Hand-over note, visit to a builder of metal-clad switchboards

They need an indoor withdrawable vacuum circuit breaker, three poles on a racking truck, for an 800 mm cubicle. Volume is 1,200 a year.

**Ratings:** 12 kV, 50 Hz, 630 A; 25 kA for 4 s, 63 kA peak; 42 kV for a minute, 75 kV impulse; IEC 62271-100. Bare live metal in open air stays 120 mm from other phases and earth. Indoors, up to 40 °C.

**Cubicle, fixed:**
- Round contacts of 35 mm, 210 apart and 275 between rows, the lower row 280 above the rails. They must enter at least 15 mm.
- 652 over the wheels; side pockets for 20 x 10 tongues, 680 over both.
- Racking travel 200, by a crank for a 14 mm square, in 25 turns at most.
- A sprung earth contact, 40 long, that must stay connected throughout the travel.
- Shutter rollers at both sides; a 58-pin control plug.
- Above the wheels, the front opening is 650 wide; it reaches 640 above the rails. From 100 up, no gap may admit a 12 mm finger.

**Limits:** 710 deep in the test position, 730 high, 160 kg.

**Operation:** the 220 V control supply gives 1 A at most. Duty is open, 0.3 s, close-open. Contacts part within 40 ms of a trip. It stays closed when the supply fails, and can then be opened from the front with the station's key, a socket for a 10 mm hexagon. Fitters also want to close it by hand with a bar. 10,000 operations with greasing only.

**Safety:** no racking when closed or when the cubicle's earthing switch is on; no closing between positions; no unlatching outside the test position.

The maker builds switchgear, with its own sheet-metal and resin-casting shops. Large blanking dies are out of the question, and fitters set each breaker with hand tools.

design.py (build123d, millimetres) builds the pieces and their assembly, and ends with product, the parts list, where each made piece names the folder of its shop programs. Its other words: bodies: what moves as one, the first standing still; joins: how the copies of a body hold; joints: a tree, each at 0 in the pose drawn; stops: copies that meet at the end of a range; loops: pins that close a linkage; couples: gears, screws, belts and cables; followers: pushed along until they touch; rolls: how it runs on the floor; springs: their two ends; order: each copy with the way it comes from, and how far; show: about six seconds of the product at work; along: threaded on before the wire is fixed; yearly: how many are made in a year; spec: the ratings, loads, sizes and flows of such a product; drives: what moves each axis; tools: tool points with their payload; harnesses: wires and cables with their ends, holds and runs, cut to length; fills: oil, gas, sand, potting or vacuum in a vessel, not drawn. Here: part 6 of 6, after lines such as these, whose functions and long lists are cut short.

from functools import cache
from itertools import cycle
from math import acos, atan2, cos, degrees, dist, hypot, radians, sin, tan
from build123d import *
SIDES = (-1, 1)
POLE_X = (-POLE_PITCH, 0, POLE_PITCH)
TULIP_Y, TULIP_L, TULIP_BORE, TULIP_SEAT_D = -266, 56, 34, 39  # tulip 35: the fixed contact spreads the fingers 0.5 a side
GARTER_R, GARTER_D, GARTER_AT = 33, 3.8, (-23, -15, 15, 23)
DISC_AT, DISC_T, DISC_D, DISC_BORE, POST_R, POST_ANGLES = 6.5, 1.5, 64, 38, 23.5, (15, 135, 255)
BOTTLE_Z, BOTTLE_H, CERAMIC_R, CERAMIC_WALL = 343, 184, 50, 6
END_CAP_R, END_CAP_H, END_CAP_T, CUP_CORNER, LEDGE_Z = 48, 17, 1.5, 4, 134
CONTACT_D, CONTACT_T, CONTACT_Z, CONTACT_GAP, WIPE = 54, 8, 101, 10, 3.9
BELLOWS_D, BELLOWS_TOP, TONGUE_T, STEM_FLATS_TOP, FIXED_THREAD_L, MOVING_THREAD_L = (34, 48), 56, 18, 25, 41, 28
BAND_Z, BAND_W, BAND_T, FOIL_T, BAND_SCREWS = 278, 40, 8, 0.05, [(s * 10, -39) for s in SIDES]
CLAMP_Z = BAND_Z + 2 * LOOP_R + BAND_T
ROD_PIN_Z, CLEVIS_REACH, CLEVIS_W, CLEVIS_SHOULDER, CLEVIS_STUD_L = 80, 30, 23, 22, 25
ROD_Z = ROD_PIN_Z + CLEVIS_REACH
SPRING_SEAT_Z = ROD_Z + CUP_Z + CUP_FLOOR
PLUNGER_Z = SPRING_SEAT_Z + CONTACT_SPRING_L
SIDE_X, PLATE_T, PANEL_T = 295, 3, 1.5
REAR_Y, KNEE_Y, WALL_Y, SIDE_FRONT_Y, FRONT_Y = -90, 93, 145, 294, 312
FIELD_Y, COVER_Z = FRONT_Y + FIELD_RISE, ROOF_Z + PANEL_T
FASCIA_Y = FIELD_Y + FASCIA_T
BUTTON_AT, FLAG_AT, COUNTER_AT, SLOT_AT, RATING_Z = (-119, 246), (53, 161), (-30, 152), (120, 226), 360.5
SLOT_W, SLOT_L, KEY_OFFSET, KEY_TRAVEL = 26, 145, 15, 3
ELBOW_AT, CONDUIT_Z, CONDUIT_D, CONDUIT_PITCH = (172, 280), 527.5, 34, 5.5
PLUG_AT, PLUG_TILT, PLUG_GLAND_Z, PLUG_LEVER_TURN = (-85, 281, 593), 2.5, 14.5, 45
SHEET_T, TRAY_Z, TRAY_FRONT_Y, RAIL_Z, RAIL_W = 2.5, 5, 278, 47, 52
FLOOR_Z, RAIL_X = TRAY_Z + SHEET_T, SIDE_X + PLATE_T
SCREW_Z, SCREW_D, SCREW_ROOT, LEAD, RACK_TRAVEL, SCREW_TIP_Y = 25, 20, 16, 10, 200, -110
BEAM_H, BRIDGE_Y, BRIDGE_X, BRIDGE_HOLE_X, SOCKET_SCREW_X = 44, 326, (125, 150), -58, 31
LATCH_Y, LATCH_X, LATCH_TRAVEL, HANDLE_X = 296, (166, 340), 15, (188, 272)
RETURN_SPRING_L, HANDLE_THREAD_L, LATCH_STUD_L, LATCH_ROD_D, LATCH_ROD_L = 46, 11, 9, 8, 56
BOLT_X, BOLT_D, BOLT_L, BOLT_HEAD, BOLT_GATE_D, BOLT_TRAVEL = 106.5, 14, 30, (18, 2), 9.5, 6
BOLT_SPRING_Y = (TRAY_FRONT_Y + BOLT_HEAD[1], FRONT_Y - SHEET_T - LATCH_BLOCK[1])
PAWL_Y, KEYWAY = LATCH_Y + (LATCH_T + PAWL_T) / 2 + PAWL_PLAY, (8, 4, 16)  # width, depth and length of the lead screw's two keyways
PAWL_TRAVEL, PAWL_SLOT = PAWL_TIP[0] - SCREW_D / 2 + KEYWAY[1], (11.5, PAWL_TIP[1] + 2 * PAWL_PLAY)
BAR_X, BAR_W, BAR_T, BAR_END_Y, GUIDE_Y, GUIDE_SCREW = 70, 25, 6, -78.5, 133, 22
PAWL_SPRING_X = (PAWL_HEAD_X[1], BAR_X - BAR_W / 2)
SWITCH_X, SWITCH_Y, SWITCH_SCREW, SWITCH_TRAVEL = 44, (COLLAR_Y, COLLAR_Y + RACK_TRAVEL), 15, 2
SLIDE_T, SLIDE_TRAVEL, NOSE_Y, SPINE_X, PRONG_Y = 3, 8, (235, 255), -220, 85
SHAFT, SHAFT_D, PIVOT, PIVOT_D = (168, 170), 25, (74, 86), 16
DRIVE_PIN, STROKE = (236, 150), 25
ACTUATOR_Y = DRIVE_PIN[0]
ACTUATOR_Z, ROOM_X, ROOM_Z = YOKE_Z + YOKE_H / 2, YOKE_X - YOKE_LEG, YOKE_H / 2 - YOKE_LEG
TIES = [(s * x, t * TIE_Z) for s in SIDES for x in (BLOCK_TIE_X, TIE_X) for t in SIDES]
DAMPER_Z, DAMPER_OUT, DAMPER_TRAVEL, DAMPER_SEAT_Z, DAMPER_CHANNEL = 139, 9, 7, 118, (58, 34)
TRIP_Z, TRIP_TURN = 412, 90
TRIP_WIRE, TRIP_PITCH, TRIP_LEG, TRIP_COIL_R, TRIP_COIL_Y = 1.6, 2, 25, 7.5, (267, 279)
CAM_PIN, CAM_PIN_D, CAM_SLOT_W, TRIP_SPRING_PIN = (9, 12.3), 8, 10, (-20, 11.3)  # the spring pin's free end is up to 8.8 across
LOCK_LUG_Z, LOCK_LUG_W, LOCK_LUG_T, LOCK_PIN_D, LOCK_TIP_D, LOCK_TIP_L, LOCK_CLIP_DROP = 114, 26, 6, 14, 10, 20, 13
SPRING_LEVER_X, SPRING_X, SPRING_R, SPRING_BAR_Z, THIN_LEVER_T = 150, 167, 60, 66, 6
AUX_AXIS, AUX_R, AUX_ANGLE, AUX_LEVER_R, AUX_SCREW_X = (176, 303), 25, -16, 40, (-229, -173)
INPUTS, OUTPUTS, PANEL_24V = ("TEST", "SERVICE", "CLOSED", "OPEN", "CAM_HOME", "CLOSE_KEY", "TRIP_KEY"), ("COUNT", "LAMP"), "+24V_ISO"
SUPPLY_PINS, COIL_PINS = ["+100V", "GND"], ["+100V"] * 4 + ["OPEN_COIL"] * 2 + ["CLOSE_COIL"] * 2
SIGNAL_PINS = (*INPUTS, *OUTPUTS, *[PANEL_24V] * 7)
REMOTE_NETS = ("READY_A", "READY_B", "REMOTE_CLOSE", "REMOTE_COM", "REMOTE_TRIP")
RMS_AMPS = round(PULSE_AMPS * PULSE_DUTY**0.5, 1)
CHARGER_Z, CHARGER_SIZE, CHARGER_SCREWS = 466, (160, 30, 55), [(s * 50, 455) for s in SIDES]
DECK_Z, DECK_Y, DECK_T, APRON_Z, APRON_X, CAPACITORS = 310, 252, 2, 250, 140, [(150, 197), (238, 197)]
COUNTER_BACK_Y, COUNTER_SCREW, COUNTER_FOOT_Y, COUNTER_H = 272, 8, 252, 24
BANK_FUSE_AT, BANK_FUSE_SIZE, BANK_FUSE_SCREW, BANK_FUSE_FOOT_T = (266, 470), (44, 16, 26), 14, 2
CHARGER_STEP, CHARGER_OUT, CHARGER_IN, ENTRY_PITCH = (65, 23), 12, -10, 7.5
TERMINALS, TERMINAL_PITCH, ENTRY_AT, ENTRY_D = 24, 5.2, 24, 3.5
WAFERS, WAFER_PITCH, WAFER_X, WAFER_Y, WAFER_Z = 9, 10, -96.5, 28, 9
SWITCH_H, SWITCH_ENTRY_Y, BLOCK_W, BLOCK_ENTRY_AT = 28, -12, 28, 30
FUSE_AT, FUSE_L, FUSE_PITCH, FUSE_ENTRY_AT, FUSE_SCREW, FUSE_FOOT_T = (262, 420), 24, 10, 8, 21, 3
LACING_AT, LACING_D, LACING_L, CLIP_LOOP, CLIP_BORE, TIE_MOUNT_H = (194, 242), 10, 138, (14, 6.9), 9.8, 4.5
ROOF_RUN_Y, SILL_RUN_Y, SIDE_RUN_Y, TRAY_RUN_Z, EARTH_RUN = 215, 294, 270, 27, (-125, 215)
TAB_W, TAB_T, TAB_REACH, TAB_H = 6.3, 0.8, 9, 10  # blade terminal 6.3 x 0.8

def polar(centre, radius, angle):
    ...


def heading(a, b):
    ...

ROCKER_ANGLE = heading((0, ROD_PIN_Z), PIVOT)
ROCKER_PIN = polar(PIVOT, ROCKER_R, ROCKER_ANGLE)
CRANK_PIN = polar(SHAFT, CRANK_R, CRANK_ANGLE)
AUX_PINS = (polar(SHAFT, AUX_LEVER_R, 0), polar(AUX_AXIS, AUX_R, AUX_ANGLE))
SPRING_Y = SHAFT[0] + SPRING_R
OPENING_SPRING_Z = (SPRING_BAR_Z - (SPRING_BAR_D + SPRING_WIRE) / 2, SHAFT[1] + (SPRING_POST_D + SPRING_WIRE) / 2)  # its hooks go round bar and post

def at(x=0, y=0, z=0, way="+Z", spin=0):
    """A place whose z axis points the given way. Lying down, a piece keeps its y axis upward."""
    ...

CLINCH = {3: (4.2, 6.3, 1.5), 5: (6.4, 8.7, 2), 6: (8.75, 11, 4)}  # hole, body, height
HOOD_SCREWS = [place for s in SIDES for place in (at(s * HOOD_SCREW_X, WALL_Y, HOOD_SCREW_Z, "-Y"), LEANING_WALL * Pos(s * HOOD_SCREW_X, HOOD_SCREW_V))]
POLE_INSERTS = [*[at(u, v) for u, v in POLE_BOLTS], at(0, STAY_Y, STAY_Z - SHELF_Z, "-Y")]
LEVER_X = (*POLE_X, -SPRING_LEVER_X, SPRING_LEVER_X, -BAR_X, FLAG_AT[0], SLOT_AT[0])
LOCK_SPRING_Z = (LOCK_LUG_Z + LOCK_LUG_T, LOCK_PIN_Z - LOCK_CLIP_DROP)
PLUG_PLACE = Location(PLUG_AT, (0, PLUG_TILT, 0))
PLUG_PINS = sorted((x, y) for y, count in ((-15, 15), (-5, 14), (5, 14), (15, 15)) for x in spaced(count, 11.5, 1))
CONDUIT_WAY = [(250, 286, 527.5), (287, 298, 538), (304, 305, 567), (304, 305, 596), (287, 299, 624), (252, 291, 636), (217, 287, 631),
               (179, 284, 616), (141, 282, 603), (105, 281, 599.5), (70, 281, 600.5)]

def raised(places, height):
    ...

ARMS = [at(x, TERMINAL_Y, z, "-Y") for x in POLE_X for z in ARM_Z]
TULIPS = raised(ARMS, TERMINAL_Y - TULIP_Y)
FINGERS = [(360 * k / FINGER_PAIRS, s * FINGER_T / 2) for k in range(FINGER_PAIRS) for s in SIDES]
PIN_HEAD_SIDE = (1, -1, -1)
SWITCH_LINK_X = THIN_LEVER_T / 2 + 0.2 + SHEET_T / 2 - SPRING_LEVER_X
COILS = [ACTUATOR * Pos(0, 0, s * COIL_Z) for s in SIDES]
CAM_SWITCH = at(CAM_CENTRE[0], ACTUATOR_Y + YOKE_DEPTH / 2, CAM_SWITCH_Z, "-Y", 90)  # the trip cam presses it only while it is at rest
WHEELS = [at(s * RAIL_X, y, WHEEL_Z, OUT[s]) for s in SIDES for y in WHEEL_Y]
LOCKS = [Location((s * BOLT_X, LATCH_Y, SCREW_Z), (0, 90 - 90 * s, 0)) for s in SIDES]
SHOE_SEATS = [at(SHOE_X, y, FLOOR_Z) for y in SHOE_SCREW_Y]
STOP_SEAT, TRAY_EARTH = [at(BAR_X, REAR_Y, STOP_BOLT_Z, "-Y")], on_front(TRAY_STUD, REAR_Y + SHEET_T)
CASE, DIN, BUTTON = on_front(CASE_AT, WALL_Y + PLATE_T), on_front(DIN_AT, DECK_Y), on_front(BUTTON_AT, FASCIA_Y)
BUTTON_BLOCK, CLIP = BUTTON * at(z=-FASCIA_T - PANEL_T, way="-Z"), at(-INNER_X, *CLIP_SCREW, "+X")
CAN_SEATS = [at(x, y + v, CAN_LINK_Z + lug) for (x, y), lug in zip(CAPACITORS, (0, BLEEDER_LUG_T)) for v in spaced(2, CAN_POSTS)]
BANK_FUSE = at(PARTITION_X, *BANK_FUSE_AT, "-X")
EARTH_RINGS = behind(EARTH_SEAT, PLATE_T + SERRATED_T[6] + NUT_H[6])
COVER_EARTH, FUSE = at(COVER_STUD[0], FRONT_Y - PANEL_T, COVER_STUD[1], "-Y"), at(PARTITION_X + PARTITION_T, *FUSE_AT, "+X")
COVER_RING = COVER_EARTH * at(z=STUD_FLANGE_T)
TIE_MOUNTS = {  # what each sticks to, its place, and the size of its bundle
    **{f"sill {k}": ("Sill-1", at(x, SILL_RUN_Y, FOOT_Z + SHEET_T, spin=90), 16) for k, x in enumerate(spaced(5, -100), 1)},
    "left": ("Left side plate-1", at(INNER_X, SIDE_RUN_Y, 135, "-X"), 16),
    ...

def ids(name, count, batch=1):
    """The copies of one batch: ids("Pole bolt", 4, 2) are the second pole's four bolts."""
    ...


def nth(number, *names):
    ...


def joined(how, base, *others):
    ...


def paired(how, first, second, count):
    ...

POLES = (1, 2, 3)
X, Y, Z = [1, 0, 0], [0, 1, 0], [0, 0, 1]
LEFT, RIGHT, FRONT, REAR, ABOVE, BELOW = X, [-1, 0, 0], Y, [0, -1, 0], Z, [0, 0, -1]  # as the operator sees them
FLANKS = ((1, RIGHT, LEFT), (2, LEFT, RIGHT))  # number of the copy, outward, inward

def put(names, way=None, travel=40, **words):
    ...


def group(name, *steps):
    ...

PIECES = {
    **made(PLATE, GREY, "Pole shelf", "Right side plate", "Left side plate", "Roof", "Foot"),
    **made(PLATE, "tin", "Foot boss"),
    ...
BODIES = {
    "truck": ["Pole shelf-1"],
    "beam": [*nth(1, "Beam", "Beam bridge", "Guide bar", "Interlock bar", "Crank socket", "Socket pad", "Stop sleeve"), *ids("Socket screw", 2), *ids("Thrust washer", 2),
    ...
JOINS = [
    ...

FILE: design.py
    *joined("press", "Trip cam-1", "Cam pin-1", "Cam stop pin-1"), ["Trip spring pin-1", "Face plate-1", "press"],
    *joined("press", "Controller case-1", *ids("Standoff", 4), *ids("Lid nut", 2)), *paired("glue", "Window edging", "Partition", 2),
    *joined("snap", "DIN rail-1", "Terminal strip-1", *ids("End clamp", 2)),
    *[[f"Tie mount-{k}", base, "glue"] for k, (base, _, _) in enumerate(TIE_MOUNTS.values(), 1)],
    *joined("clamp", "Conduit-1", "Conduit elbow-1", "Control plug-1"),
]


def joint(name, kind, on, place, axis, span=None, moves=None, **words):
    return {"name": name, "type": kind, "on": on, "moves": moves or name, "at": list(place), "axis": list(axis), **({"range": list(span)} if span else {}), **words}


def pole_joints(k, x):
    return [
        joint(f"link {k}", "hinge", "main shaft", (x, *CRANK_PIN), X),
        joint(f"rocker {k}", "hinge", "truck", (x, *PIVOT), X),
        joint(f"rod {k}", "slide", "truck", (x, 0, ROD_Z), Z, (0, CONTACT_GAP + WIPE + 0.1)),
        joint(f"wipe {k}", "slide", f"rod {k}", (x, 0, PLUNGER_Z), Z, (-WIPE - 0.1, 0), f"stem {k}"),
    ]


JOINTS = [
    joint("close", "slide", "truck", (0, ACTUATOR_Y, ACTUATOR_Z), Z, (0, STROKE), "armature"),
    joint("main shaft", "hinge", "truck", (0, *SHAFT), X),
    *[j for k, x in zip(POLES, POLE_X) for j in pole_joints(k, x)],
    joint("damper", "slide", "truck", (0, ACTUATOR_Y, DAMPER_Z), Z, (0, DAMPER_TRAVEL)),
    joint("interlock pin", "slide", "truck", (-BAR_X, GUIDE_Y, LOCK_LUG_Z), BELOW, (0, 13)),
    joint("switch link", "hinge", "main shaft", (SWITCH_LINK_X, *AUX_PINS[0]), X),
    joint("auxiliary rotor", "hinge", "truck", (-SPRING_LEVER_X, *AUX_AXIS), X),
    joint("manual opening", "hinge", "truck", (0, ACTUATOR_Y, TRIP_Z), Y, (0, TRIP_TURN), "trip shaft"),
    joint("rack", "slide", "truck", (0, TRAY_FRONT_Y, SCREW_Z), Y, (0, RACK_TRAVEL), "beam"),  # in the cubicle the beam stands and the truck moves
    joint("crank", "hinge", "beam", (0, BRIDGE_Y, SCREW_Z), REAR, (0, 360 * RACK_TRAVEL / LEAD), "lead screw"),
    *[joint(f"latch {k}", "slide", "beam", (out[0] * HANDLE_X[0], LATCH_Y, SCREW_Z), inward, (0, LATCH_TRAVEL)) for k, out, inward in FLANKS],
    *[joint(f"handle lock {k}", "slide", "beam", place.position, REAR, (0, BOLT_TRAVEL)) for k, place in enumerate(LOCKS, 1)],
    *[joint(f"pawl {k}", "slide", "beam", (out[0] * BOLT_X, PAWL_Y, SCREW_Z), inward, (0, PAWL_TRAVEL)) for k, out, inward in FLANKS],
    *[joint(f"wheel {k}", "hinge", "truck", place.position, X) for k, place in enumerate(WHEELS, 1)],
    joint("earthing slide", "slide", "truck", (SPINE_X, PRONG_Y, SCREW_Z), X, (0, SLIDE_TRAVEL)),
    joint("plunger 1", "slide", "truck", (SWITCH_X, SWITCH_Y[0], SCREW_Z), X, (-SWITCH_TRAVEL, 0)),
    joint("plunger 2", "slide", "truck", (SWITCH_X, SWITCH_Y[1], SCREW_Z), X, (0, SWITCH_TRAVEL)),
    joint("plunger 3", "slide", "truck", (CAM_SWITCH * Pos(0, 0, SCREW_Z - FLOOR_Z)).position, Z, (-SWITCH_TRAVEL, 0)),
    *[joint(name, "slide", "truck", (BUTTON_AT[0], FASCIA_Y, BUTTON_AT[1] + s * KEY_OFFSET), REAR, (0, KEY_TRAVEL)) for name, s in (("close key", 1), ("trip key", -1))],
    joint("plug lever", "hinge", "truck", PLUG_AT, Y, (0, PLUG_LEVER_TURN), holds_by=["Plug lever-1", "Control plug-1"]),
]

LOOPS = [
    {"between": ["main shaft", "armature"], "type": "slot", "at": [0, *DRIVE_PIN], "axis": X, "along": [0, *polar((0, 0), 1, heading(SHAFT, DRIVE_PIN))]},
    *[{"between": [f"link {k}", f"rocker {k}"], "at": [x, *ROCKER_PIN], "axis": X} for k, x in zip(POLES, POLE_X)],
    *[{"between": [f"rocker {k}", f"rod {k}"], "type": "slot", "at": [x, 0, ROD_PIN_Z], "axis": X, "along": [0, *polar((0, 0), 1, ROCKER_ANGLE)]} for k, x in zip(POLES, POLE_X)],
    {"between": ["switch link", "auxiliary rotor"], "at": [SWITCH_LINK_X, *AUX_PINS[1]], "axis": X},
]

SPRINGS = [
    *[{"copy": f"Contact spring-{k}", "from": [f"rod {k}", [x, 0, SPRING_SEAT_Z]], "to": [f"stem {k}", [x, 0, PLUNGER_Z]]} for k, x in zip(POLES, POLE_X)],
    *[{"copy": f"Bellows-{k}", "from": ["truck", [x, 0, BOTTLE_Z + END_CAP_T]], "to": [f"stem {k}", [x, 0, BOTTLE_Z + BELLOWS_TOP]]} for k, x in zip(POLES, POLE_X)],
    *[{"copy": f"Flexible band-{k}", "from": ["truck", [x, BAND_SCREWS[0][1], BAND_Z]], "to": [f"stem {k}", [x, 10, CLAMP_Z]]} for k, x in zip(POLES, POLE_X)],
    *[{"copy": f"Opening spring-{k}", "from": ["truck", [s * SPRING_X, SPRING_Y, OPENING_SPRING_Z[0]]], "to": ["main shaft", [s * SPRING_X, SPRING_Y, OPENING_SPRING_Z[1]]]}
      for k, s in enumerate(SIDES, 1)],
    *[{"copy": f"Return spring-{k}", "from": [f"latch {k}", [s * LATCH_X[0], LATCH_Y, SCREW_Z]], "to": ["beam", [s * (LATCH_X[0] - RETURN_SPRING_L), LATCH_Y, SCREW_Z]]}
      for k, s in enumerate(SIDES, 1)],
    *[{"copy": f"Lock spring-{k}", "from": [f"handle lock {k}", [s * BOLT_X, BOLT_SPRING_Y[0], SCREW_Z]], "to": ["beam", [s * BOLT_X, BOLT_SPRING_Y[1], SCREW_Z]]}
      for k, s in enumerate(SIDES, 1)],
    *[{"copy": f"Pawl spring-{k}", "from": [f"pawl {k}", [s * PAWL_SPRING_X[0], PAWL_Y, SCREW_Z]], "to": ["beam", [s * PAWL_SPRING_X[1], PAWL_Y, SCREW_Z]]}
      for k, s in enumerate(SIDES, 1)],
    {"copy": "Interlock spring-1", "from": ["truck", [-BAR_X, GUIDE_Y, LOCK_SPRING_Z[0]]], "to": ["interlock pin", [-BAR_X, GUIDE_Y, LOCK_SPRING_Z[1]]]},
    {"copy": "Return spring-3", "from": ["earthing slide", [SPINE_X, PRONG_Y, SCREW_Z]], "to": ["truck", [SPINE_X + RETURN_SPRING_L, PRONG_Y, SCREW_Z]]},
    {"copy": "Trip spring-1", "from": ["truck", [TRIP_SPRING_PIN[0], TRIP_COIL_Y[0], TRIP_Z + TRIP_COIL_R]], "to": ["trip shaft", [CAM_PIN[0], TRIP_COIL_Y[1], TRIP_Z + TRIP_COIL_R]]},
]


# ---------------------------------------------------------------- wiring
def tie_mount(name):
    return f"Tie mount-{list(TIE_MOUNTS).index(name) + 1}"


def tied(*names, **words):
    holds = {}
    for name in names:
        _, place, bundle = TIE_MOUNTS[name]
        holds[name] = {"tie": tie_mount(name), "at": list((place * Pos(0, 0, TIE_MOUNT_H + bundle / 2)).position), "along": list(place.y_axis.direction), **words}
    return holds


def wire_end(on, by, place, out, row=None, pitch=None, **words):
    return {"on": on, "by": by, "at": list(place), "out": out, **({"row": row} if row else {}), **({"pitch": pitch} if pitch else {}), **words}


def spread_end(on, by, places, out):
    return wire_end(on, by, sum(places, Vector()) / len(places), out, pins={str(k): list(place) for k, place in enumerate(places, 1)})


def strip_end(side):
    return wire_end("Terminal strip-1", "ferrule", (DIN * Pos(0, side[2] * ENTRY_AT, ENTRY_AT)).position, side, RIGHT, TERMINAL_PITCH)


def can_end(post, out):
    return wire_end("Capacitor-1", "ring M5", CAN_SEATS[post].position, out, Z)


def bank_fuse_end(side):
    return wire_end("Bank fuse-1", "ferrule", (BANK_FUSE * Pos(-side[1] * BANK_FUSE_SIZE[0] / 2, 0, FUSE_ENTRY_AT)).position, side)


def charger_end(z):
    return wire_end("Charger-1", "ferrule", (CHARGER_STEP[0], WALL_Y + PLATE_T + CHARGER_STEP[1], CHARGER_Z + z), LEFT, Z, ENTRY_PITCH)


def fuse_end(side, z=0):
    return wire_end("Fuse block-1", "ferrule", (FUSE * Pos(side[1] * FUSE_L / 2, z, FUSE_ENTRY_AT)).position, side, Z, FUSE_PITCH)


def sleeved(*via):
    return {"via": list(via), "cover": "sleeve"}


def socket(reference):
    return {"board": "Controller board-1", "ref": reference}


def signal(net, k=0):
    return SIGNAL_PINS.index(net) + 1 + k


def amps_of(net):
    """The cubicle may load the free contacts with 2 A; the controller's own circuits take 50 mA at most."""
    return 2 if net in FREE_NETS else {"L": 0.6, "N": 0.6, "PE": 0}.get(net, 0.05)


def cable(d, kind, start, finish, *cores):
    """Control cables have numbered black cores, signal cables coloured ones."""
    return {"kind": f"{len(cores)}x{kind} cable", "d": d, "from": start, "to": finish,
            "cores": [[net, str(a), str(b), MAINS.get(net, colour if "signal" in kind else "black"), amps_of(net)] for (net, a, b), colour in zip(cores, cycle(CORE_COLOURS))]}


POSITION_NETS = ("TEST_13", "TEST_14", "SERVICE_13", "SERVICE_14")
AUX_NETS = [f"AUX_{k}{pole}" for k in range(2, WAFERS) for pole in ((3, 4) if k <= WAFERS / 2 else (1, 2))]  # the first and the last wafer serve the controller
FREE_NETS = (*POSITION_NETS, *AUX_NETS)
STRIP_NETS = ("PE", *REMOTE_NETS, *FREE_NETS)
AUX_ENTRIES = [Vector(WAFER_X - SPRING_LEVER_X + k * WAFER_PITCH, AUX_AXIS[0] + WAFER_Y, AUX_AXIS[1] + s * WAFER_Z) for k in range(WAFERS) for s in SIDES]
CHASSIS_NETS = (PANEL_24V, "TEST", *POSITION_NETS[:2], PANEL_24V, "SERVICE", *POSITION_NETS[2:])
CHASSIS_PLUG = {"by": "Mini-Fit 2x4", "at": [-10, 273, 68], "row": Y, "after": "Chassis bolt-1"}
KEY_NETS = ("CLOSE_KEY", PANEL_24V, "TRIP_KEY", "LAMP")
COVER_PLUG = {"by": "Mini-Fit 2x2", "at": [-220, 292, 150], "row": Y}
TERMINAL = {net: k for k, net in enumerate(STRIP_NETS, 1)}
MAINS = {"L": "brown", "N": "blue", "PE": "green-yellow"}
FUSE_PINS = {"L": "fuse.1", "N": "fuse.2", "PE": "fuse earth.1"}
CORE_COLOURS = ("white", "brown", "green", "yellow", "grey")  # DIN 47100
DC_POLES = (("+100V", "plus", "red"), ("GND", "minus", "black"))
PLUG_ENTRIES = [(PLUG_PLACE * Pos(x, y)).position for x, y in PLUG_PINS[:TERMINALS + len(MAINS)]]
CABLE_WAY = [*[(PLUG_PLACE * Pos(x, 0, PLUG_GLAND_Z)).position for x in (40, 120)], *CONDUIT_WAY[::-1]]
ELBOW_WAY = [[ELBOW_AT[0] + x, ELBOW_AT[1], CONDUIT_Z - drop] for x, drop in ((43, 0), (20, 0), (5, 6), (0, 22), (0, 40))]
PLUG_CORES = [(net, k, k) for k, net in enumerate((*STRIP_NETS, *MAINS), 1)]
PLUG_CABLES = [cable(9.9, "0.75 control", "plug", "jackets", *PLUG_CORES[k:k + TERMINALS // 2]) for k in (0, TERMINALS // 2)]
PLUG_CABLES.append(cable(5.7, "0.75 mains", "plug", "jackets", *PLUG_CORES[TERMINALS:]))

HARNESSES = [
    {"name": "Control cable", "after": "Control plug-1",  # the jackets end before the elbow, and the cores go on through it
     "ends": {"plug": spread_end("Control plug-1", "solder", PLUG_ENTRIES, LEFT), "jackets": {"by": "strip", "at": ELBOW_WAY[0], "along": X},
              "strip": strip_end(ABOVE), "fuse": fuse_end(FRONT, -FUSE_PITCH / 2), "fuse earth": fuse_end(FRONT, FUSE_PITCH)},
     "holds": {name: {"tie": "Lacing bar-1", "at": [LACING_AT[0], LACING_AT[1] + 13.5, z], "along": Z} for name, z in (("upper", 435), ("lower", 385))},
     "runs": [{"via": ["plug", 591, *map(list, CABLE_WAY), "jackets"], "dressed": True, "in": "Conduit-1"}, {**sleeved("jackets", 138, *ELBOW_WAY[1:], "upper"), "dressed": True},
              {"via": ["upper", 50, "lower"], "cover": "spiral"}, ["lower", 95, "strip"], sleeved("upper", 140, [172, 275, 408], [135, 305, 413], "fuse"),
              ["upper", 150, [182, 278, 405], [155, 296, 436], [128, 306, 436], "fuse earth"]],  # the earth core lets go last
     "cables": PLUG_CABLES,
     "wires": [[net, f"jackets.{pin}", f"strip.{pin}" if int(pin) <= TERMINALS else FUSE_PINS[net], f"0.75 mm2 {colour}", amps]
               for each in PLUG_CABLES for net, _, pin, colour, amps in each["cores"]]},
    {"name": "Mains leads", "after": "Fuse block screw-1",
     "ends": {"fuse": fuse_end(REAR), "charger": charger_end(CHARGER_IN)},
     "runs": [sleeved("fuse", 107, [104, 208, 430], [92, 180, 451], "charger")],
     "wires": [[net, f"fuse.{k}", f"charger.{k}", f"0.75 mm2 {colour}", amps_of(net)] for k, (net, colour) in enumerate(MAINS.items(), 1)]},
    {"name": "Charging leads", "after": "Capacitor link-1",
     "ends": {"charger": charger_end(CHARGER_OUT), "plus": can_end(1, [-2, -1, 0]), "minus": can_end(0, [-2, -1, 0])},
     "runs": [sleeved("charger", 85, "plus"), sleeved("charger", 75, "minus")],
     "wires": [[net, f"charger.{k}", f"{pole}.1", f"1.5 mm2 {colour}", 1] for k, (net, pole, colour) in enumerate(DC_POLES, 1)]},
    {"name": "Fuse lead", "after": "Capacitor link-1",
     "ends": {"plus": can_end(1, RIGHT), "fuse": bank_fuse_end(REAR)},
     "runs": [sleeved("plus", 65, "fuse")],
     "wires": [["+100V", "plus.1", "fuse.1", "2.5 mm2 red", RMS_AMPS]]},
    {"name": "Drive supply", "after": "Capacitor link-1",
     "ends": {"minus": can_end(0, RIGHT), "plus": bank_fuse_end(FRONT), "board": socket("J1")},
     "holds": tied("roof 1", "roof 2"),
     "runs": [sleeved("roof 1", 90, "roof 2", 148, [-102, 208, 478], [-130, 230, 455], "board"), sleeved("plus", 145, [70, 303, 476], [50, 250, 490], "roof 1"), sleeved("minus", 145, [102, 186, 458], [70, 205, 470], "roof 1")],
     "wires": [[net, f"{pole}.1", f"board.{k}", f"2.5 mm2 {colour}", RMS_AMPS] for k, (net, pole, colour) in enumerate(DC_POLES, 1)]},
    {"name": "Coil leads", "after": "Case nut-1",
     "ends": {"board": socket("J2"), **{f"coil {k}": wire_end(f"Coil-{k}", "lead", (coil * Pos(-52.5, 55)).position, RIGHT, Z, 3.5) for k, coil in enumerate(COILS, 1)}},
     "holds": tied("actuator", "partition"),
     "runs": [sleeved("coil 1", 53, "actuator", 135, [-108, 302, 305], [-118, 292, 355], "partition", 75, "board"), sleeved("coil 2", 53, "actuator")],
     "wires": [[net, f"board.{k + 1}", f"coil {k // 2 % 2 + 1}.{k // 4 * 2 + k % 2 + 1}", f"1.5 mm2 {DC_POLES[k // 4][2]}", RMS_AMPS / 2] for k, net in enumerate(COIL_PINS)]},
    {"name": "Chassis harness", "after": tie_mount("tray 2"),
     "ends": {"plug": {**CHASSIS_PLUG, "out": LEFT, "mates": "Loom.chassis"},
              **{f"switch {k}": wire_end(f"Position switch-{k}", "ferrule", (SWITCH_X, y + SWITCH_ENTRY_Y, FLOOR_Z + SWITCH_H), ABOVE, X, TERMINAL_PITCH) for k, y in enumerate(SWITCH_Y, 1)}},
     "holds": tied("tray 1", "tray 2"),
     "runs": [["switch 1", 114, [42, 55, 64], "tray 1", 50, "tray 2", 150, [34, 200, 48], [22, 225, 62], [26, 258, 68], "plug"], sleeved("switch 2", 110, [50, 250, 78], "plug")],
     "cables": [cable(5.7, "0.5 control", "plug", "switch 1", *[(net, k, k) for k, net in enumerate(CHASSIS_NETS[:4], 1)])],
     "wires": [[net, f"plug.{4 + k}", f"switch 2.{k}", "0.5 mm2 black", amps_of(net)] for k, net in enumerate(CHASSIS_NETS[4:], 1)]},
    {"name": "Loom", "after": "Counter bracket screw-1",
     "ends": {"strip": strip_end(BELOW), "board": socket("J3"), "remote": socket("J4"), "chassis": {**CHASSIS_PLUG, "out": RIGHT, "mates": "Chassis harness.plug"},
              "counter": wire_end("Counter-1", "spade 2.8", (COUNTER_AT[0], SILL_RUN_Y, COUNTER_AT[1] - COUNTER_H / 2), BELOW, X, ENTRY_PITCH),
              "cover": {**COVER_PLUG, "out": RIGHT, "mates": "Cover harness.plug"},
              "cam": wire_end("Position switch-3", "ferrule", (CAM_SWITCH * Pos(-TERMINAL_PITCH, SWITCH_ENTRY_Y, SWITCH_H)).position, REAR, Z, TERMINAL_PITCH),
              "aux": spread_end("Auxiliary switch-1", "ferrule", AUX_ENTRIES, FRONT),
              "earth": wire_end("Earth stud-1", "ring M6", EARTH_RINGS[0].position, FRONT, X)},
     "holds": {**tied("left", "sill 1", "sill 2", "sill 3", "sill 4", "sill 5", "right 1", "right 2", "right 3", "roof 3", "roof 4", "lug"),
               "clip": {"by": "Cable clip-1", "at": list((CLIP * Pos(CLIP_LOOP[0], 0, CLIP_LOOP[1])).position), "along": Z}},
     "runs": [["strip", 140, "left"],
              ["left", 125, "sill 1", 100, "sill 2", 100, "sill 3", 100, "sill 4", 100, "sill 5", 135, "right 1", 95, "right 2", 94, "right 3", 112, "clip"],
              ["clip", 140, [-284, 200, 452], [-270, 222, 440], "board"], ["right 3", 85, "remote"], ["chassis", 85, "sill 4"], ["counter", 105, "sill 4"],
              ["right 2", 150, [-240, 270, 300], "aux"], ["right 2", 125, "earth"], ["right 2", 130, [-268, 285, 190], "cover"],
              ["board", 125, [-258, 205, 460], "roof 3", 80, "roof 4", 145, [-102, 185, 478], [-60, 195, 455], "lug", 65, "cam"]],
     "wires": [["PE", f"strip.{TERMINAL['PE']}", "earth.1", "1.5 mm2 green-yellow"]],
     "cables": [cable(9.5, "0.5 control", "strip", "aux", *[(net, TERMINAL[net], k) for k, net in enumerate(AUX_NETS, 3)]),
                cable(5.7, "0.5 control", "strip", "chassis", *[(net, TERMINAL[net], CHASSIS_NETS.index(net) + 1) for net in POSITION_NETS]),
                cable(6.2, "0.5 control", "strip", "remote", *[(net, TERMINAL[net], k) for k, net in enumerate(REMOTE_NETS, 1)]),
                cable(4.3, "0.25 signal", "board", "chassis", (PANEL_24V, signal(PANEL_24V), 1), ("TEST", signal("TEST"), 2), (PANEL_24V, signal(PANEL_24V, 1), 5), ("SERVICE", signal("SERVICE"), 6)),
                cable(4.3, "0.25 signal", "board", "aux", (PANEL_24V, signal(PANEL_24V, 2), 1), ("CLOSED", signal("CLOSED"), 2),
                      (PANEL_24V, signal(PANEL_24V, 5), 2 * WAFERS - 1), ("OPEN", signal("OPEN"), 2 * WAFERS)),
                cable(3.8, "0.25 signal", "board", "cam", (PANEL_24V, signal(PANEL_24V, 6), 1), ("CAM_HOME", signal("CAM_HOME"), 2)),
                cable(4.3, "0.25 signal", "board", "cover", *[(net, signal(net, 3 * (net == PANEL_24V)), k) for k, net in enumerate(KEY_NETS, 1)]),
                cable(3.8, "0.25 signal", "board", "counter", (PANEL_24V, signal(PANEL_24V, 4), 1), ("COUNT", signal("COUNT"), 2))]},
    # the cover comes 150 forward on its two leads; then this plug is parted and the earth lead pulled off its tab
    {"name": "Cover harness", "after": tie_mount("cover"),
     "ends": {"plug": {**COVER_PLUG, "out": LEFT, "mates": "Loom.cover"},
              "keys": wire_end("Button block-1", "ferrule", (BUTTON_BLOCK * Pos(BLOCK_W / 2, 0, BLOCK_ENTRY_AT)).position, RIGHT, BELOW, ENTRY_PITCH)},
     "holds": tied("cover"),
     "runs": [["plug", 72, "cover", 75, "keys"]],
     "cables": [cable(4.3, "0.25 signal", "plug", "keys", *[(net, k, k) for k, net in enumerate(KEY_NETS, 1)])]},
    # bolted and tied into the open tray, it stays with the chassis; its other end and two ties are reached from the front
    {"name": "Earth lead", "after": "Tray earth bolt-1",
     "ends": {"stud": wire_end("Earth stud-1", "ring M6", EARTH_RINGS[0].position, BELOW, X, after="Chassis bolt-1"),
              "tray": wire_end("Tray earth bolt-1", "ring M6", (TRAY_EARTH * Pos(0, 0, CLINCH[6][2])).position, [-2, 0, 1], Y)},
     "holds": {**tied("earth 1", "earth 2", after="Chassis bolt-1"), **tied("earth 3", "earth 4", "earth 5", "earth 6")},
     "runs": [["stud", 100, "earth 1", 110, "earth 2", 150, [-218, 215, 52], "earth 3", 75, "earth 4", 100, "earth 5", 100, "earth 6", 115, [-85, -76, 40], "tray"]],
     "wires": [["PE", "stud.1", "tray.1", "4 mm2 green-yellow"]]},
    {"name": "Cover earth lead", "after": "Chassis bolt-1",
     "ends": {"stud": wire_end("Earth stud-1", "ring M6", EARTH_RINGS[0].position, [0, 1, 2], X),
              "cover": wire_end("Cover earth tab-1", "spade 6.3", (COVER_RING * Pos(0, TAB_T / 2 - TAB_REACH, TAB_H)).position, REAR)},
     "runs": [["stud", 300, [-268, 195, 340], [-225, 235, 350], [-205, 245, 400], [-240, 262, 390], "cover"]],
     "wires": [["PE", "stud.1", "cover.1", "2.5 mm2 green-yellow"]]},
]


# ---------------------------------------------------------------- order of assembly
def mount_steps(*bases):
    """Sticks the tie mounts onto those pieces."""
    return [put(f"Tie mount-{k}", place.z_axis.direction, 42) for k, (base, place, _) in enumerate(TIE_MOUNTS.values(), 1) if base in bases]


def housing_steps():
    steps = [put("Pole shelf-1"), *[put(nut, -place.z_axis.direction, 10) for nut, place in zip(ids("Hood nut", 4), HOOD_SCREWS)], put(ids("Case stud", 2), FRONT),
             *[put(web, BELOW, 80) for web in ids("Shelf web", 6)]]
    for k, out, inward in FLANKS:
        steps += [group(f"partition {k}", put(f"Partition-{k}"), put(f"Partition boss-{k}", inward), *[put("Interlock lug-1", inward)] * (k == 1)), put(f"@partition {k}", FRONT, 250)]
    steps += [put("Damper bridge-1", FRONT, 100), group("deck", put("Capacitor deck-1"), put(ids("Rail nut", 2), REAR, 10)), put("@deck", FRONT, 180)]
    for (k, out, inward), side in zip(FLANKS, ("Right", "Left")):
        steps += [group(f"side plate {k}", put(f"{side} side plate-1"), put(ids("Barrier nut", 2, k), inward, 10)),
                  group(f"side {k}", put(f"Foot-{k}"), put(ids("Foot boss", 2, k), BELOW), put(f"@side plate {k}", ABOVE), put(f"Bearing boss-{k}", inward)),
                  put(f"@side {k}", out, 80), put(f"Spring bar-{k}", FRONT, 100)]
    return steps + [group("roof", put("Roof-1"), put(ids("Shield foot nut", 3), BELOW, 10), put(ids("Cover pin", 2), BELOW)), put("@roof", ABOVE, 60), put("Lacing bar-1", FRONT, 80),
                    group("sill", put("Sill-1"), put(ids("Cover nut", 2), REAR, 10)), put("@sill", FRONT, 60)]


def shaft_steps():
    levers = ["Pole crank-1", "Spring lever-1", "Interlock lever-1", "Drive lever-1", "Position flag-1", "Spring lever-2", "Pole crank-2"]
    steps = []
    for k in POLES:
        steps += [group(f"rocker {k}", put(f"Rocker-{k}"), put(f"Rocker bush-{k}", LEFT)), put(f"@rocker {k}", BELOW, 70)]
    steps += [put("Rocker shaft-1", LEFT, 560), put(ids("Rocker shaft clip", 2), BELOW, 25), put("Interlock spring-1", FRONT, 100), put("Interlock pin-1", BELOW, 140),
              put("Interlock clip-1", FRONT, 25), *[put(nth(k, "Main bearing outer ring", "Main bearing inner ring"), path=[[30 * out[0], 0, 0], [0, 180, 0]]) for k, out, inward in FLANKS],
              *[put(f"Bearing circlip-{k}", out, 20) for k, out, inward in FLANKS], put("Hand lever-1", path=[[10, 0, 0], [0, 220, 0]]),
              put(levers, FRONT, 220), put("Main shaft-1", LEFT, 600), put(ids("Hub pin", len(LEVER_X)), BELOW, 45)]
    for k, out, inward in FLANKS:
        steps += [put(nth(k, "Bearing outer ring", "Bearing inner ring"), out, 25), put(f"Shaft shim-{k}", out, 15)]
        steps += [put(f"Circlip-{k}", out, 15), put(nth(k, "Large cap", "Small cap"), out, 15), put(f"Spring post-{k}", out, 10), put(f"Opening spring-{k}", FRONT, 100)]
    for k in POLES:
        steps += [put(ids("Pole link", 2, k), BELOW, 110), put(ids("Link pin", 2, k), RIGHT, 28), put(ids("Link clip", 2, k), FRONT, 13)]
    return steps

def actuator_steps():
    steps = [group(f"coil {k}", put(f"Bobbin-{k}"), put(f"Coil-{k}", in_place="wound")) for k in (1, 2)]
    for k, inward, out in FLANKS:
        steps.append(group(f"yoke {k}", put(f"Outer yoke-{k}"), put(f"Magnet-{k}", inward), put(f"Inner yoke-{k}", inward), put(ids("Bearing plate", 2, k), inward)))
        steps.append(group(f"face plate {k}", put(f"Face plate-{k}"), put(ids("Actuator nut", 2, 2 * k - 1), out, 10), put(ids("Actuator nut", 2, 2 * k), inward, 10)))
    return steps + [
        group("lower block", put("Lower pole block-1"), put("Lower rod bush-1", ABOVE), put("Rest plate-1", ABOVE)),
        group("upper block", put("Upper pole block-1"), put("Upper rod bush-1", BELOW)),
        group("front plate", put("@face plate 1"), put("Trip spring pin-1", REAR)),
        group("actuator", put("Actuator rod-1"), put("Lower armature-1", ABOVE, 150), put("Upper armature-1", ABOVE, 110), put("@lower block", BELOW, 70),
              put("@coil 1", ABOVE, 150), put("@coil 2", ABOVE, 80), put("@upper block", ABOVE), put("Trip tappet-1", ABOVE), put("@yoke 1", LEFT, 60), put("@yoke 2", RIGHT, 60),
              put("@face plate 2", REAR, 70), put("@front plate", FRONT, 70), put(ids("Tie bolt", len(TIES)), FRONT, 120), put(ids("Tie nut", len(TIES)), REAR, 20),
              put("Trip cam-1", ABOVE, 60), put("Trip spring-1", LEFT, 80), put("Trip shaft-1", FRONT, 120), put("Cam pin-1", RIGHT),
              put("Cam stop pin-1", FRONT, 70), put(ids("Trip clip", 2), ABOVE, 20), put(nth(3, "Position switch", "Switch plunger"), ABOVE), put(ids("Switch screw", 2, 3), FRONT),
              group("drive clevis", put("Clevis-4"), put("Clevis nut-4", ABOVE)), put("@drive clevis", BELOW), *mount_steps("Face plate-2")),
        *mount_steps("Roof-1"), put("@actuator", FRONT, 200), put(ids("Actuator shim", 2), FRONT, 120),
        *[put(ids(name, 4, k), out, 20) for k, out, inward in FLANKS for name in ("Actuator washer", "Actuator bolt")],
        put("Link pin-10", RIGHT, 30), put("Link clip-10", BELOW, 20),
        put("Damper nut-1", FRONT, 80), put(nth(1, "Damper body", "Damper rod"), BELOW, 90), put("Damper nut-2", BELOW, 70),
    ]


WALL_STEPS = [  # what is screwed to the wall from behind, before the poles stand there
    put("Charger-1", FRONT, 180), put(ids("Charger screw", 2), REAR, 20),
    put(nth(1, "Auxiliary switch", "Auxiliary rotor"), FRONT, 180), put(ids("Auxiliary screw", 2), REAR, 20),
    put("Hatch hood-1", REAR), *[put(screw, place.z_axis.direction, 20) for screw, place in zip(ids("Hood screw", 4), HOOD_SCREWS)],
]


def pole_steps(k):
    *foot_inserts, stay_insert = ids("Pole insert", len(POLE_INSERTS), k)

    def one(name, *how, **words):
        return put(f"{name}-{k}", *how, **words)

    return [
        group(f"fixed end {k}", one("Fixed stem"), put(f"End cap-{3 + k}", BELOW, 100), put(f"End shield-{3 + k}", BELOW, 100), one("Fixed contact", BELOW)),
        group(f"interrupter {k}", one("Moving stem"), one("Moving contact", ABOVE), one("Bellows shield", BELOW, 130), one("Bellows", BELOW, 130),
              one("End shield", BELOW, 100), one("End cap", BELOW, 90), one("Envelope", ABOVE, 100), one("Vapour shield", ABOVE, 130), put(f"@fixed end {k}", ABOVE, 80)),
        group(f"rod clevis {k}", one("Clevis"), one("Clevis nut", ABOVE)),
        group(f"push rod {k}", put(nth(k, "Spring cup", "Rod insert")), one("Push rod", in_place="poured"), one("Contact spring", ABOVE, 80), one("Spring plunger", ABOVE),
              one("Spring retainer", ABOVE, 70), one("Plunger washer", ABOVE), put(f"@rod clevis {k}", BELOW)),
        group(f"pole {k}", put(f"@interrupter {k}"), one("Stem guide", BELOW, 100), one("Cushion", in_place="poured"), one("Upper terminal", ABOVE), one("Terminal washer", ABOVE),
              one("Terminal bolt", ABOVE, 50), one("Lower terminal", REAR), put(foot_inserts, BELOW), put(stay_insert, FRONT), one("Pole body", in_place="poured"),
              one("Pole cap", ABOVE), one("Stem clamp", BELOW, 180), one("Flexible band", BELOW, 200), put(ids("Band washer", 2, k), BELOW, 160), put(ids("Band screw", 2, k), BELOW, 180),
              put(f"@push rod {k}", BELOW, 200)),
        put(f"@pole {k}", ABOVE, 80), put(ids("Pole washer", 4, k), path=[[0, 0, -25], [3 * (2 - k), 0, -25], [0, 0, -50]]), put(ids("Pole bolt", 4, k), BELOW, 100),
        one("Stay shim", ABOVE, 100), one("Stay washer", path=[[0, 40, 0], [5, 0, 0], [0, 140, 0]]), one("Stay bolt", FRONT, 180),
        put(f"Link pin-{6 + k}", path=[[50 * PIN_HEAD_SIDE[k - 1], 0, 0], [0, 0, -50]]), put(f"Link clip-{6 + k}", BELOW, 20),
    ]


def arm_steps(k):
    rear_disc, front_disc = ids("Tulip disc", 2, k)
    fingers = [put(finger, (cos(radians(angle)), 0, sin(radians(angle))), 20) for finger, (angle, _) in zip(ids("Tulip finger", len(FINGERS), k), FINGERS)]
    return [
        group(f"cage {k}", put(rear_disc), put(ids("Tulip post", len(POST_ANGLES), k), REAR, 10), put(front_disc, REAR, 10)),
        group(f"arm {k}", put(f"@cage {k}"), put(f"Contact arm-{k}", FRONT), *fingers, put(ids("Garter spring", len(GARTER_AT), k), in_place="opened"),
              put(f"Sleeve O-ring-{k}", FRONT, 150)),
        put(f"Arm sleeve-{k}", REAR), put(f"@arm {k}", REAR, 160), put(f"Arm washer-{k}", REAR, 200), put(f"Arm bolt-{k}", REAR, 240),
    ]


def electrics_steps():
    return [
        *mount_steps(*nth(1, "Sill", "Left side plate", "Right side plate", "Face plate", "Partition")),
        put("Earth stud-1", RIGHT), put("Earth stud washer-1", LEFT, 20), put("Earth nut-1", LEFT, 20),
        put("Cable clip screw-1", RIGHT), put("Cable clip-1", LEFT, 20), put("Cable clip nut-1", LEFT, 20),
        put("Switch link-1", FRONT, 120), put(ids("Switch pin", 2), LEFT, 14), put(ids("Switch clip", 2), FRONT, 7),
        group("controller", put("Controller case-1"), put(ids("Standoff", 4), REAR), put("Lid nut-1", ABOVE, 10), put("Lid nut-2", BELOW, 10), put("Controller board-1", FRONT, 50),
              put(ids("Board screw", 4), FRONT, 50), put("Controller lid-1", FRONT), put("Lid screw-1", BELOW), put("Lid screw-2", ABOVE)),
        put("@controller", FRONT, 180), put(ids("Case washer", 2), FRONT, 60), put(ids("Case nut", 2), FRONT, 60),
        put(ids("Window edging", 2), in_place="opened"), put("Fuse block-1", FRONT, 70), put(ids("Fuse block screw", 2), LEFT, 20),
        put("Bank fuse-1", FRONT, 70), put(ids("Bank fuse screw", 2), RIGHT, 20),
        *[put(copy, path=[[0, 0, 20], [dist(*CAPACITORS), 0, 0], [0, 170, 0]]) for copy in nth(1, "Can insulator", "Capacitor")],
        *[put(copy, path=[[0, 0, 20], [0, 170, 0]]) for copy in nth(2, "Can insulator", "Capacitor")],
        put(ids("Capacitor nut", 2), path=[[0, 0, -75], [0, 140, 0]]), put(ids("Capacitor link", 2), FRONT, 140), put("Discharge resistor-1", FRONT, 140),
        put(ids("Capacitor washer", 4), ABOVE, 15), put(ids("Capacitor bolt", 4), path=[[0, 0, 25], [0, 120, 0]]), put("Terminal guard-1", FRONT, 160), put(ids("Guard screw", 2), LEFT, 20),
        put("DIN rail-1", FRONT, 70), put(ids("Rail screw", 2), FRONT, 70), put("Terminal strip-1", FRONT, 70), put(ids("End clamp", 2), FRONT, 70),
        group("counter", put("Counter bracket-1"), put("Counter-1", FRONT), put(ids("Counter screw", 2), REAR)),
        put("@counter", FRONT, 90), put(ids("Counter bracket screw", 2), path=[[12, 0, 0], [0, 0, 32], [0, 80, 0]]),
    ]


def chassis_steps():
    wheels = [step for k, way in enumerate((RIGHT, RIGHT, LEFT, LEFT), 1) for step in (
        group(f"wheel {k}", put(f"Wheel-{k}"), put(f"Wheel bush-{k}", way), put(f"Wheel axle-{k}", way, 50)), put(f"@wheel {k}", way), put(f"Axle nut-{k}", path=[[-55 * way[0], 0, 0], [0, 0, 45]]))]
    screws = [step for k, out, inward in FLANKS for step in (put(ids("Side screw", 2, k), out), put(ids("Side nut", 2, k), path=[[55 * inward[0], 0, 0], [0, 0, 45]]))]
    latches = [step for k, out, inward in FLANKS for step in (
        group(f"lock {k}", put(f"Lock bolt-{k}"), put(f"Lock spring-{k}", FRONT)), put(f"@lock {k}", REAR),
        group(f"pawl {k}", put(f"Screw pawl-{k}"), put(f"Pawl spring-{k}", out)), put(f"@pawl {k}", path=[[4 * out[0], 0, 0], [0, -40, 0], [0, 0, 30]]),
        group(f"latch {k}", put(f"Latch bar-{k}"), put(f"Latch rod-{k}", inward)), put(f"Return spring-{k}", REAR), put(f"@latch {k}", out, 230),
        put(f"Handle-{k}", FRONT), put(ids("Handle washer", 2, k), REAR), put(ids("Handle screw", 2, k), REAR))]
    return [
        group("bridge", put("Socket pad-1"), put("Stop sleeve-1", REAR), put("Beam bridge-1", FRONT)),
        group("lock ribs", put("Tray rib-1"), put(ids("Lock plate", 2), LEFT), put("Tray rib-2", LEFT)),
        group("beam", put("Beam-1"), put("@bridge", FRONT), put(ids("Latch block", 2), REAR), put(nth(1, "Guide bar", "Interlock bar"), REAR), *latches),
        group("chassis", put("Tray-1"), put(ids("Slide post", 2), ABOVE), put("@lock ribs", ABOVE), put("Tray rib-3", ABOVE),
              put("Right tray rail-1", RIGHT, 60), put("Left tray rail-1", LEFT, 60), *screws, *wheels,
              group("shoe", put("Earth shoe-1"), put(ids("Shoe stud", len(SHOE_SEATS)), BELOW)), put("@shoe", BELOW),
              *[put(ids(name, len(SHOE_SEATS)), ABOVE) for name in ("Shoe washer", "Shoe nut")],
              put("Tray earth nut-1", FRONT), put("Stop washer-1", REAR), put("Stop bolt-1", REAR), put("Stop nut-1", FRONT),
              put("Earthing slide-1", path=[[36, 0, 0], [0, 0, 16], [49, 0, 0], [0, 0, 24]]), put(ids("Slide screw", 2), ABOVE), put("Return spring-3", LEFT, 70), put("Spring abutment-1", LEFT),
              *mount_steps("Tray-1"), put("Tray earth washer-1", FRONT), put("Tray earth bolt-1", FRONT),
              *mount_steps("Tray rib-3"), put("Guide block-1", ABOVE), put(ids("Floor screw", 4), BELOW), put(ids("Guide nut", 2), ABOVE),
              put(nth(1, "Position switch", "Switch plunger"), LEFT, 25), put(nth(2, "Position switch", "Switch plunger"), ABOVE), put(ids("Switch screw", 4), BELOW),
              put("Lead nut-1", ABOVE), put(ids("Lead nut screw", 2), FRONT),
              put("@beam", FRONT, 380), put("Thrust washer-1", FRONT), put("Stop collar-1", ABOVE),
              group("lead screw", put("Lead screw-1"), put("Thrust collar-1", FRONT), put("Thrust pin-1", ABOVE)), put("@lead screw", FRONT, 450, lead=-LEAD, at=[0, BRIDGE_Y, SCREW_Z]),
              put("Thrust washer-2", FRONT), put("Crank socket-1", FRONT), put(ids("Socket screw", 2), FRONT), put("Collar pin-1", ABOVE)),
        put("@chassis", BELOW, 60), put(ids("Chassis washer", 4), BELOW, 50), put(ids("Chassis bolt", 4), BELOW, 70), put("Earth washer-1", LEFT, 20), put("Earth nut-2", LEFT, 20),
    ]


def cover_steps():
    steps = []
    for (k, out, inward), side in zip(FLANKS, ("Right", "Left")):
        steps += [put(f"{side} barrier-1", out), put(ids("Barrier washer", 2, k), out), put(ids("Barrier bolt", 2, k), out), put(f"Shutter bracket-{k}", out),
                  put(ids("Bracket washer", 2, k), out), put(ids("Bracket bolt", 2, k), out), put(ids("Bracket nut", 2, k), inward, 16)]
    return steps + [
        put("Top shield-1", ABOVE, 140), put(ids("Shield foot washer", 3), ABOVE, 20), put(ids("Shield foot screw", 3), ABOVE, 20), put("Plug lock bracket-1", FRONT, 80),
        put(ids("Shield screw", 4), FRONT, 20), put(ids("Shield nut", 4), REAR, 20), put("Conduit elbow-1", ABOVE), put("Elbow nut-1", BELOW, 20),
        put("Conduit-1", in_place="threaded"), put(nth(1, "Control plug", "Plug lever"), (PLUG_PLACE * at(way="-X")).z_axis.direction, 25),
    ]


FRONT_STEPS = [
    group("cover", put("Front cover-1"), *[put(f"Cover earth {name}-1", REAR) for name in ("stud", "tab", "washer", "nut")], put("Fascia-1", FRONT), put("Flag pane-1", REAR),
          put(nth(1, "Rating plate", "Slot plug"), FRONT), put(nth(1, "Button head", "Close key", "Trip key"), FRONT), put("Button block-1", REAR), *mount_steps("Front cover-1")),
    put("@cover", path=[[0, 0, 3], [0, 80, 0]]), put(ids("Cover washer", 2), FRONT), put(ids("Cover screw", 2), FRONT),
]

product = {
    "name": "Indoor withdrawable vacuum circuit breaker, 12 kV 630 A",
    "yearly": 1200,
    "pieces": PIECES,
    "bodies": BODIES,
    "joins": JOINS,
    "joints": JOINTS,
    "loops": LOOPS,
    "springs": SPRINGS,
    "couples": [{"follows": "rack", "drive": "crank", "ratio": LEAD / 360, "between": ["Lead nut-1", "Lead screw-1"], "left": True}],
    "followers": [*[{"joint": f"wipe {k}", "between": nth(k, "Moving contact", "Fixed contact"), "toward": 1} for k in POLES],
                  {"joint": "damper", "between": ["Damper rod-1", "Drive lever-1"], "toward": 1},
                  {"joint": "interlock pin", "between": ["Interlock pin-1", "Interlock lever-1"], "toward": -1},
                  *[{"joint": f"pawl {k}", "between": nth(k, "Screw pawl", "Handle"), "toward": 1} for k in (1, 2)],
                  *[{"joint": f"handle lock {k}", "between": [f"Lock bolt-{k}", "Tray-1"], "toward": 1} for k in (1, 2)],
                  *[{"joint": f"plunger {k}", "between": [f"Switch plunger-{k}", "Stop collar-1"], "toward": -1} for k in (1, 2)],
                  {"joint": "plunger 3", "between": ["Switch plunger-3", "Trip cam-1"], "toward": -1}],
    "stops": [
        {"joint": "close", "at": 0, "between": ["Lower armature-1", "Rest plate-1"]},
        {"joint": "close", "at": STROKE, "between": ["Upper armature-1", "Upper pole block-1"]},
        {"joint": "rack", "at": 0, "between": ["Stop sleeve-1", "Tray-1"]},  # the stop bolt, 1 mm behind the guide bar, backs it up
        {"joint": "rack", "at": RACK_TRAVEL, "between": ["Stop collar-1", "Lead nut-1"]},
        *[{"joint": f"latch {k}", "at": end, "between": [f"Handle-{k}", "Beam-1"]} for k in (1, 2) for end in (0, LATCH_TRAVEL)],
        *[{"joint": f"pawl {k}", "at": PAWL_TRAVEL, "between": [f"Screw pawl-{k}", "Lead screw-1"]} for k in (1, 2)],
        *[{"joint": "earthing slide", "at": end, "between": ["Earthing slide-1", "Slide screw-1"]} for end in (0, SLIDE_TRAVEL)],
        *[{"joint": "manual opening", "at": end, "between": ["Cam stop pin-1", "Face plate-1"]} for end in (0, TRIP_TURN)],
    ],
    # At a standstill, with 33 A, the closing coil lifts with 900 N at the open end, 4,700 N as the contacts touch and over 6,200 N in the last 3 of the stroke.
    # In motion its current falls from 26 A to 10 A: the contacts touch at 1.1 m/s, and their springs slow the armature to 1.5 m/s (6 J) before it lands.
    # A warm coil on 90 V still lands it, at 0.7 m/s.
    # Without current the magnets hold it closed with 4,400 N against the springs' 2,800 N, and open with 1,500 N.
    "drives": [{"joint": "close", "by": ["Coil-2", "Upper armature-1"], "rated": 4500, "peak": 6200, "speed": 1200, "brake": True}],
    # Main circuit, 12 kV 630 A: tulip, arm, upper terminal, fixed stem, contacts, moving stem, clamp, band, lower terminal, arm, tulip.
    # Control supply, 220 V 0.6 A from the cubicle: plug, conduit, fuse block (T2A), charger.
    # Drive supply, 100 V from charger and capacitors through the bank fuse (T12.5A): the controller board switches it to Coil-2 (closes, 26 A for 40 to 50 ms)
    # or Coil-1 (opens, 18 A for a fixed 30 ms), and clamps the idle coil at 90 V. The bank falls to 87 V over O - 0.3 s - CO.
    # On an isolated 24 V: both keys, the auxiliary switch's "closed" and "open" contacts, the switches of both truck positions and of the trip cam, the counter and the lamp.
    # Remote close and trip are isolated inputs for the station's 220 V, and "ready" is a free contact.
    # Interlocks: no racking when closed and no closing between positions (interlock pin), no racking when earthed (earthing slide),
    # no unlatching outside the test position (lock bolts), no racking unlatched (screw pawls), no closing while the opening key is turned (the trip cam's switch).
    # Earth: a fault current passes from the housing through the tinned faces of the four foot bosses (1,300 mm2) to the plated rails, the tray and the shoe.
    # The leads on the earth stud serve the 220 V circuits; the cover has one of its own, and the guards have serrated washers.
    "harnesses": HARNESSES,
    "rolls": {"along": REAR, "wheels": [[f"wheel {k}", f"Wheel-{k}"] for k in (1, 2, 3, 4)]},
    "fills": [{"in": f"Envelope-{k}", "of": "vacuum", "litres": 0.8} for k in POLES],
    "order": [*housing_steps(), *shaft_steps(), *WALL_STEPS, *[step for k in POLES for step in pole_steps(k)], *actuator_steps(), *electrics_steps(), *cover_steps(),
              *chassis_steps(), *[step for k in range(1, len(ARMS) + 1) for step in arm_steps(k)], *FRONT_STEPS],
    "show": [
        {"move": {"latch 1": LATCH_TRAVEL, "latch 2": LATCH_TRAVEL, "plug lever": PLUG_LEVER_TURN}, "seconds": 0.3},
        {"move": {"latch 1": 0, "latch 2": 0, "plug lever": 0}, "seconds": 0.3},
        {"move": {"crank": 360 * RACK_TRAVEL / LEAD, "roll": RACK_TRAVEL}, "seconds": 1.5, "steady": True},
        {"move": {"close key": KEY_TRAVEL}, "seconds": 0.2},
        {"move": {"close": STROKE, "close key": 0}, "seconds": 0.4},
        {"move": {"trip key": KEY_TRAVEL}, "seconds": 0.3},
        {"move": {"close": 0, "trip key": 0}, "seconds": 0.3},
        {"move": {"close key": KEY_TRAVEL}, "seconds": 0.2},
        {"move": {"close": STROKE, "close key": 0}, "seconds": 0.4},
        {"move": {"manual opening": TRIP_TURN, "close": 0}, "seconds": 0.4},
        {"move": {"manual opening": 0}, "seconds": 0.2},
        {"move": {"crank": 0, "roll": 0}, "seconds": 1.5, "steady": True},
        {"move": {"earthing slide": SLIDE_TRAVEL}, "seconds": 0.3},
        {"move": {"earthing slide": 0}, "seconds": 0.2},
    ],
    "spec": {
        "volts": 12000, "amps": 630, "hz": 50, "ka": 25, "bil_kv": 75, "watts_lost": 54, "cooling": "AN",
        "grams": 125000,
        "size": [680, 643, 656],
        "mates": [*[[f"Tulip finger-{k * len(FINGERS) + 1}", "tulip 35", list(mouth.position), REAR] for k, mouth in enumerate(raised(TULIPS, TULIP_L / 2))],
                  ["DIN rail-1", "DIN rail"], ["Front cover-1", "22 mm hole", [BUTTON_AT[0], FIELD_Y, BUTTON_AT[1]], FRONT]],
        "swap": {"pull": FRONT, "grip": "Handle-1", "release": "latch 1", "live": False, "tools": True},  # both latches are drawn at once
        "work": [*[{"drive": "close", "by": "motor", "out": f"rod {k}", "travel": CONTACT_GAP + WIPE, "newtons": 2400, "rated": 4500} for k in POLES],
                 {"drive": "crank", "by": "arm", "out": "rack", "travel": RACK_TRAVEL, "newtons": 900}],
    },
}
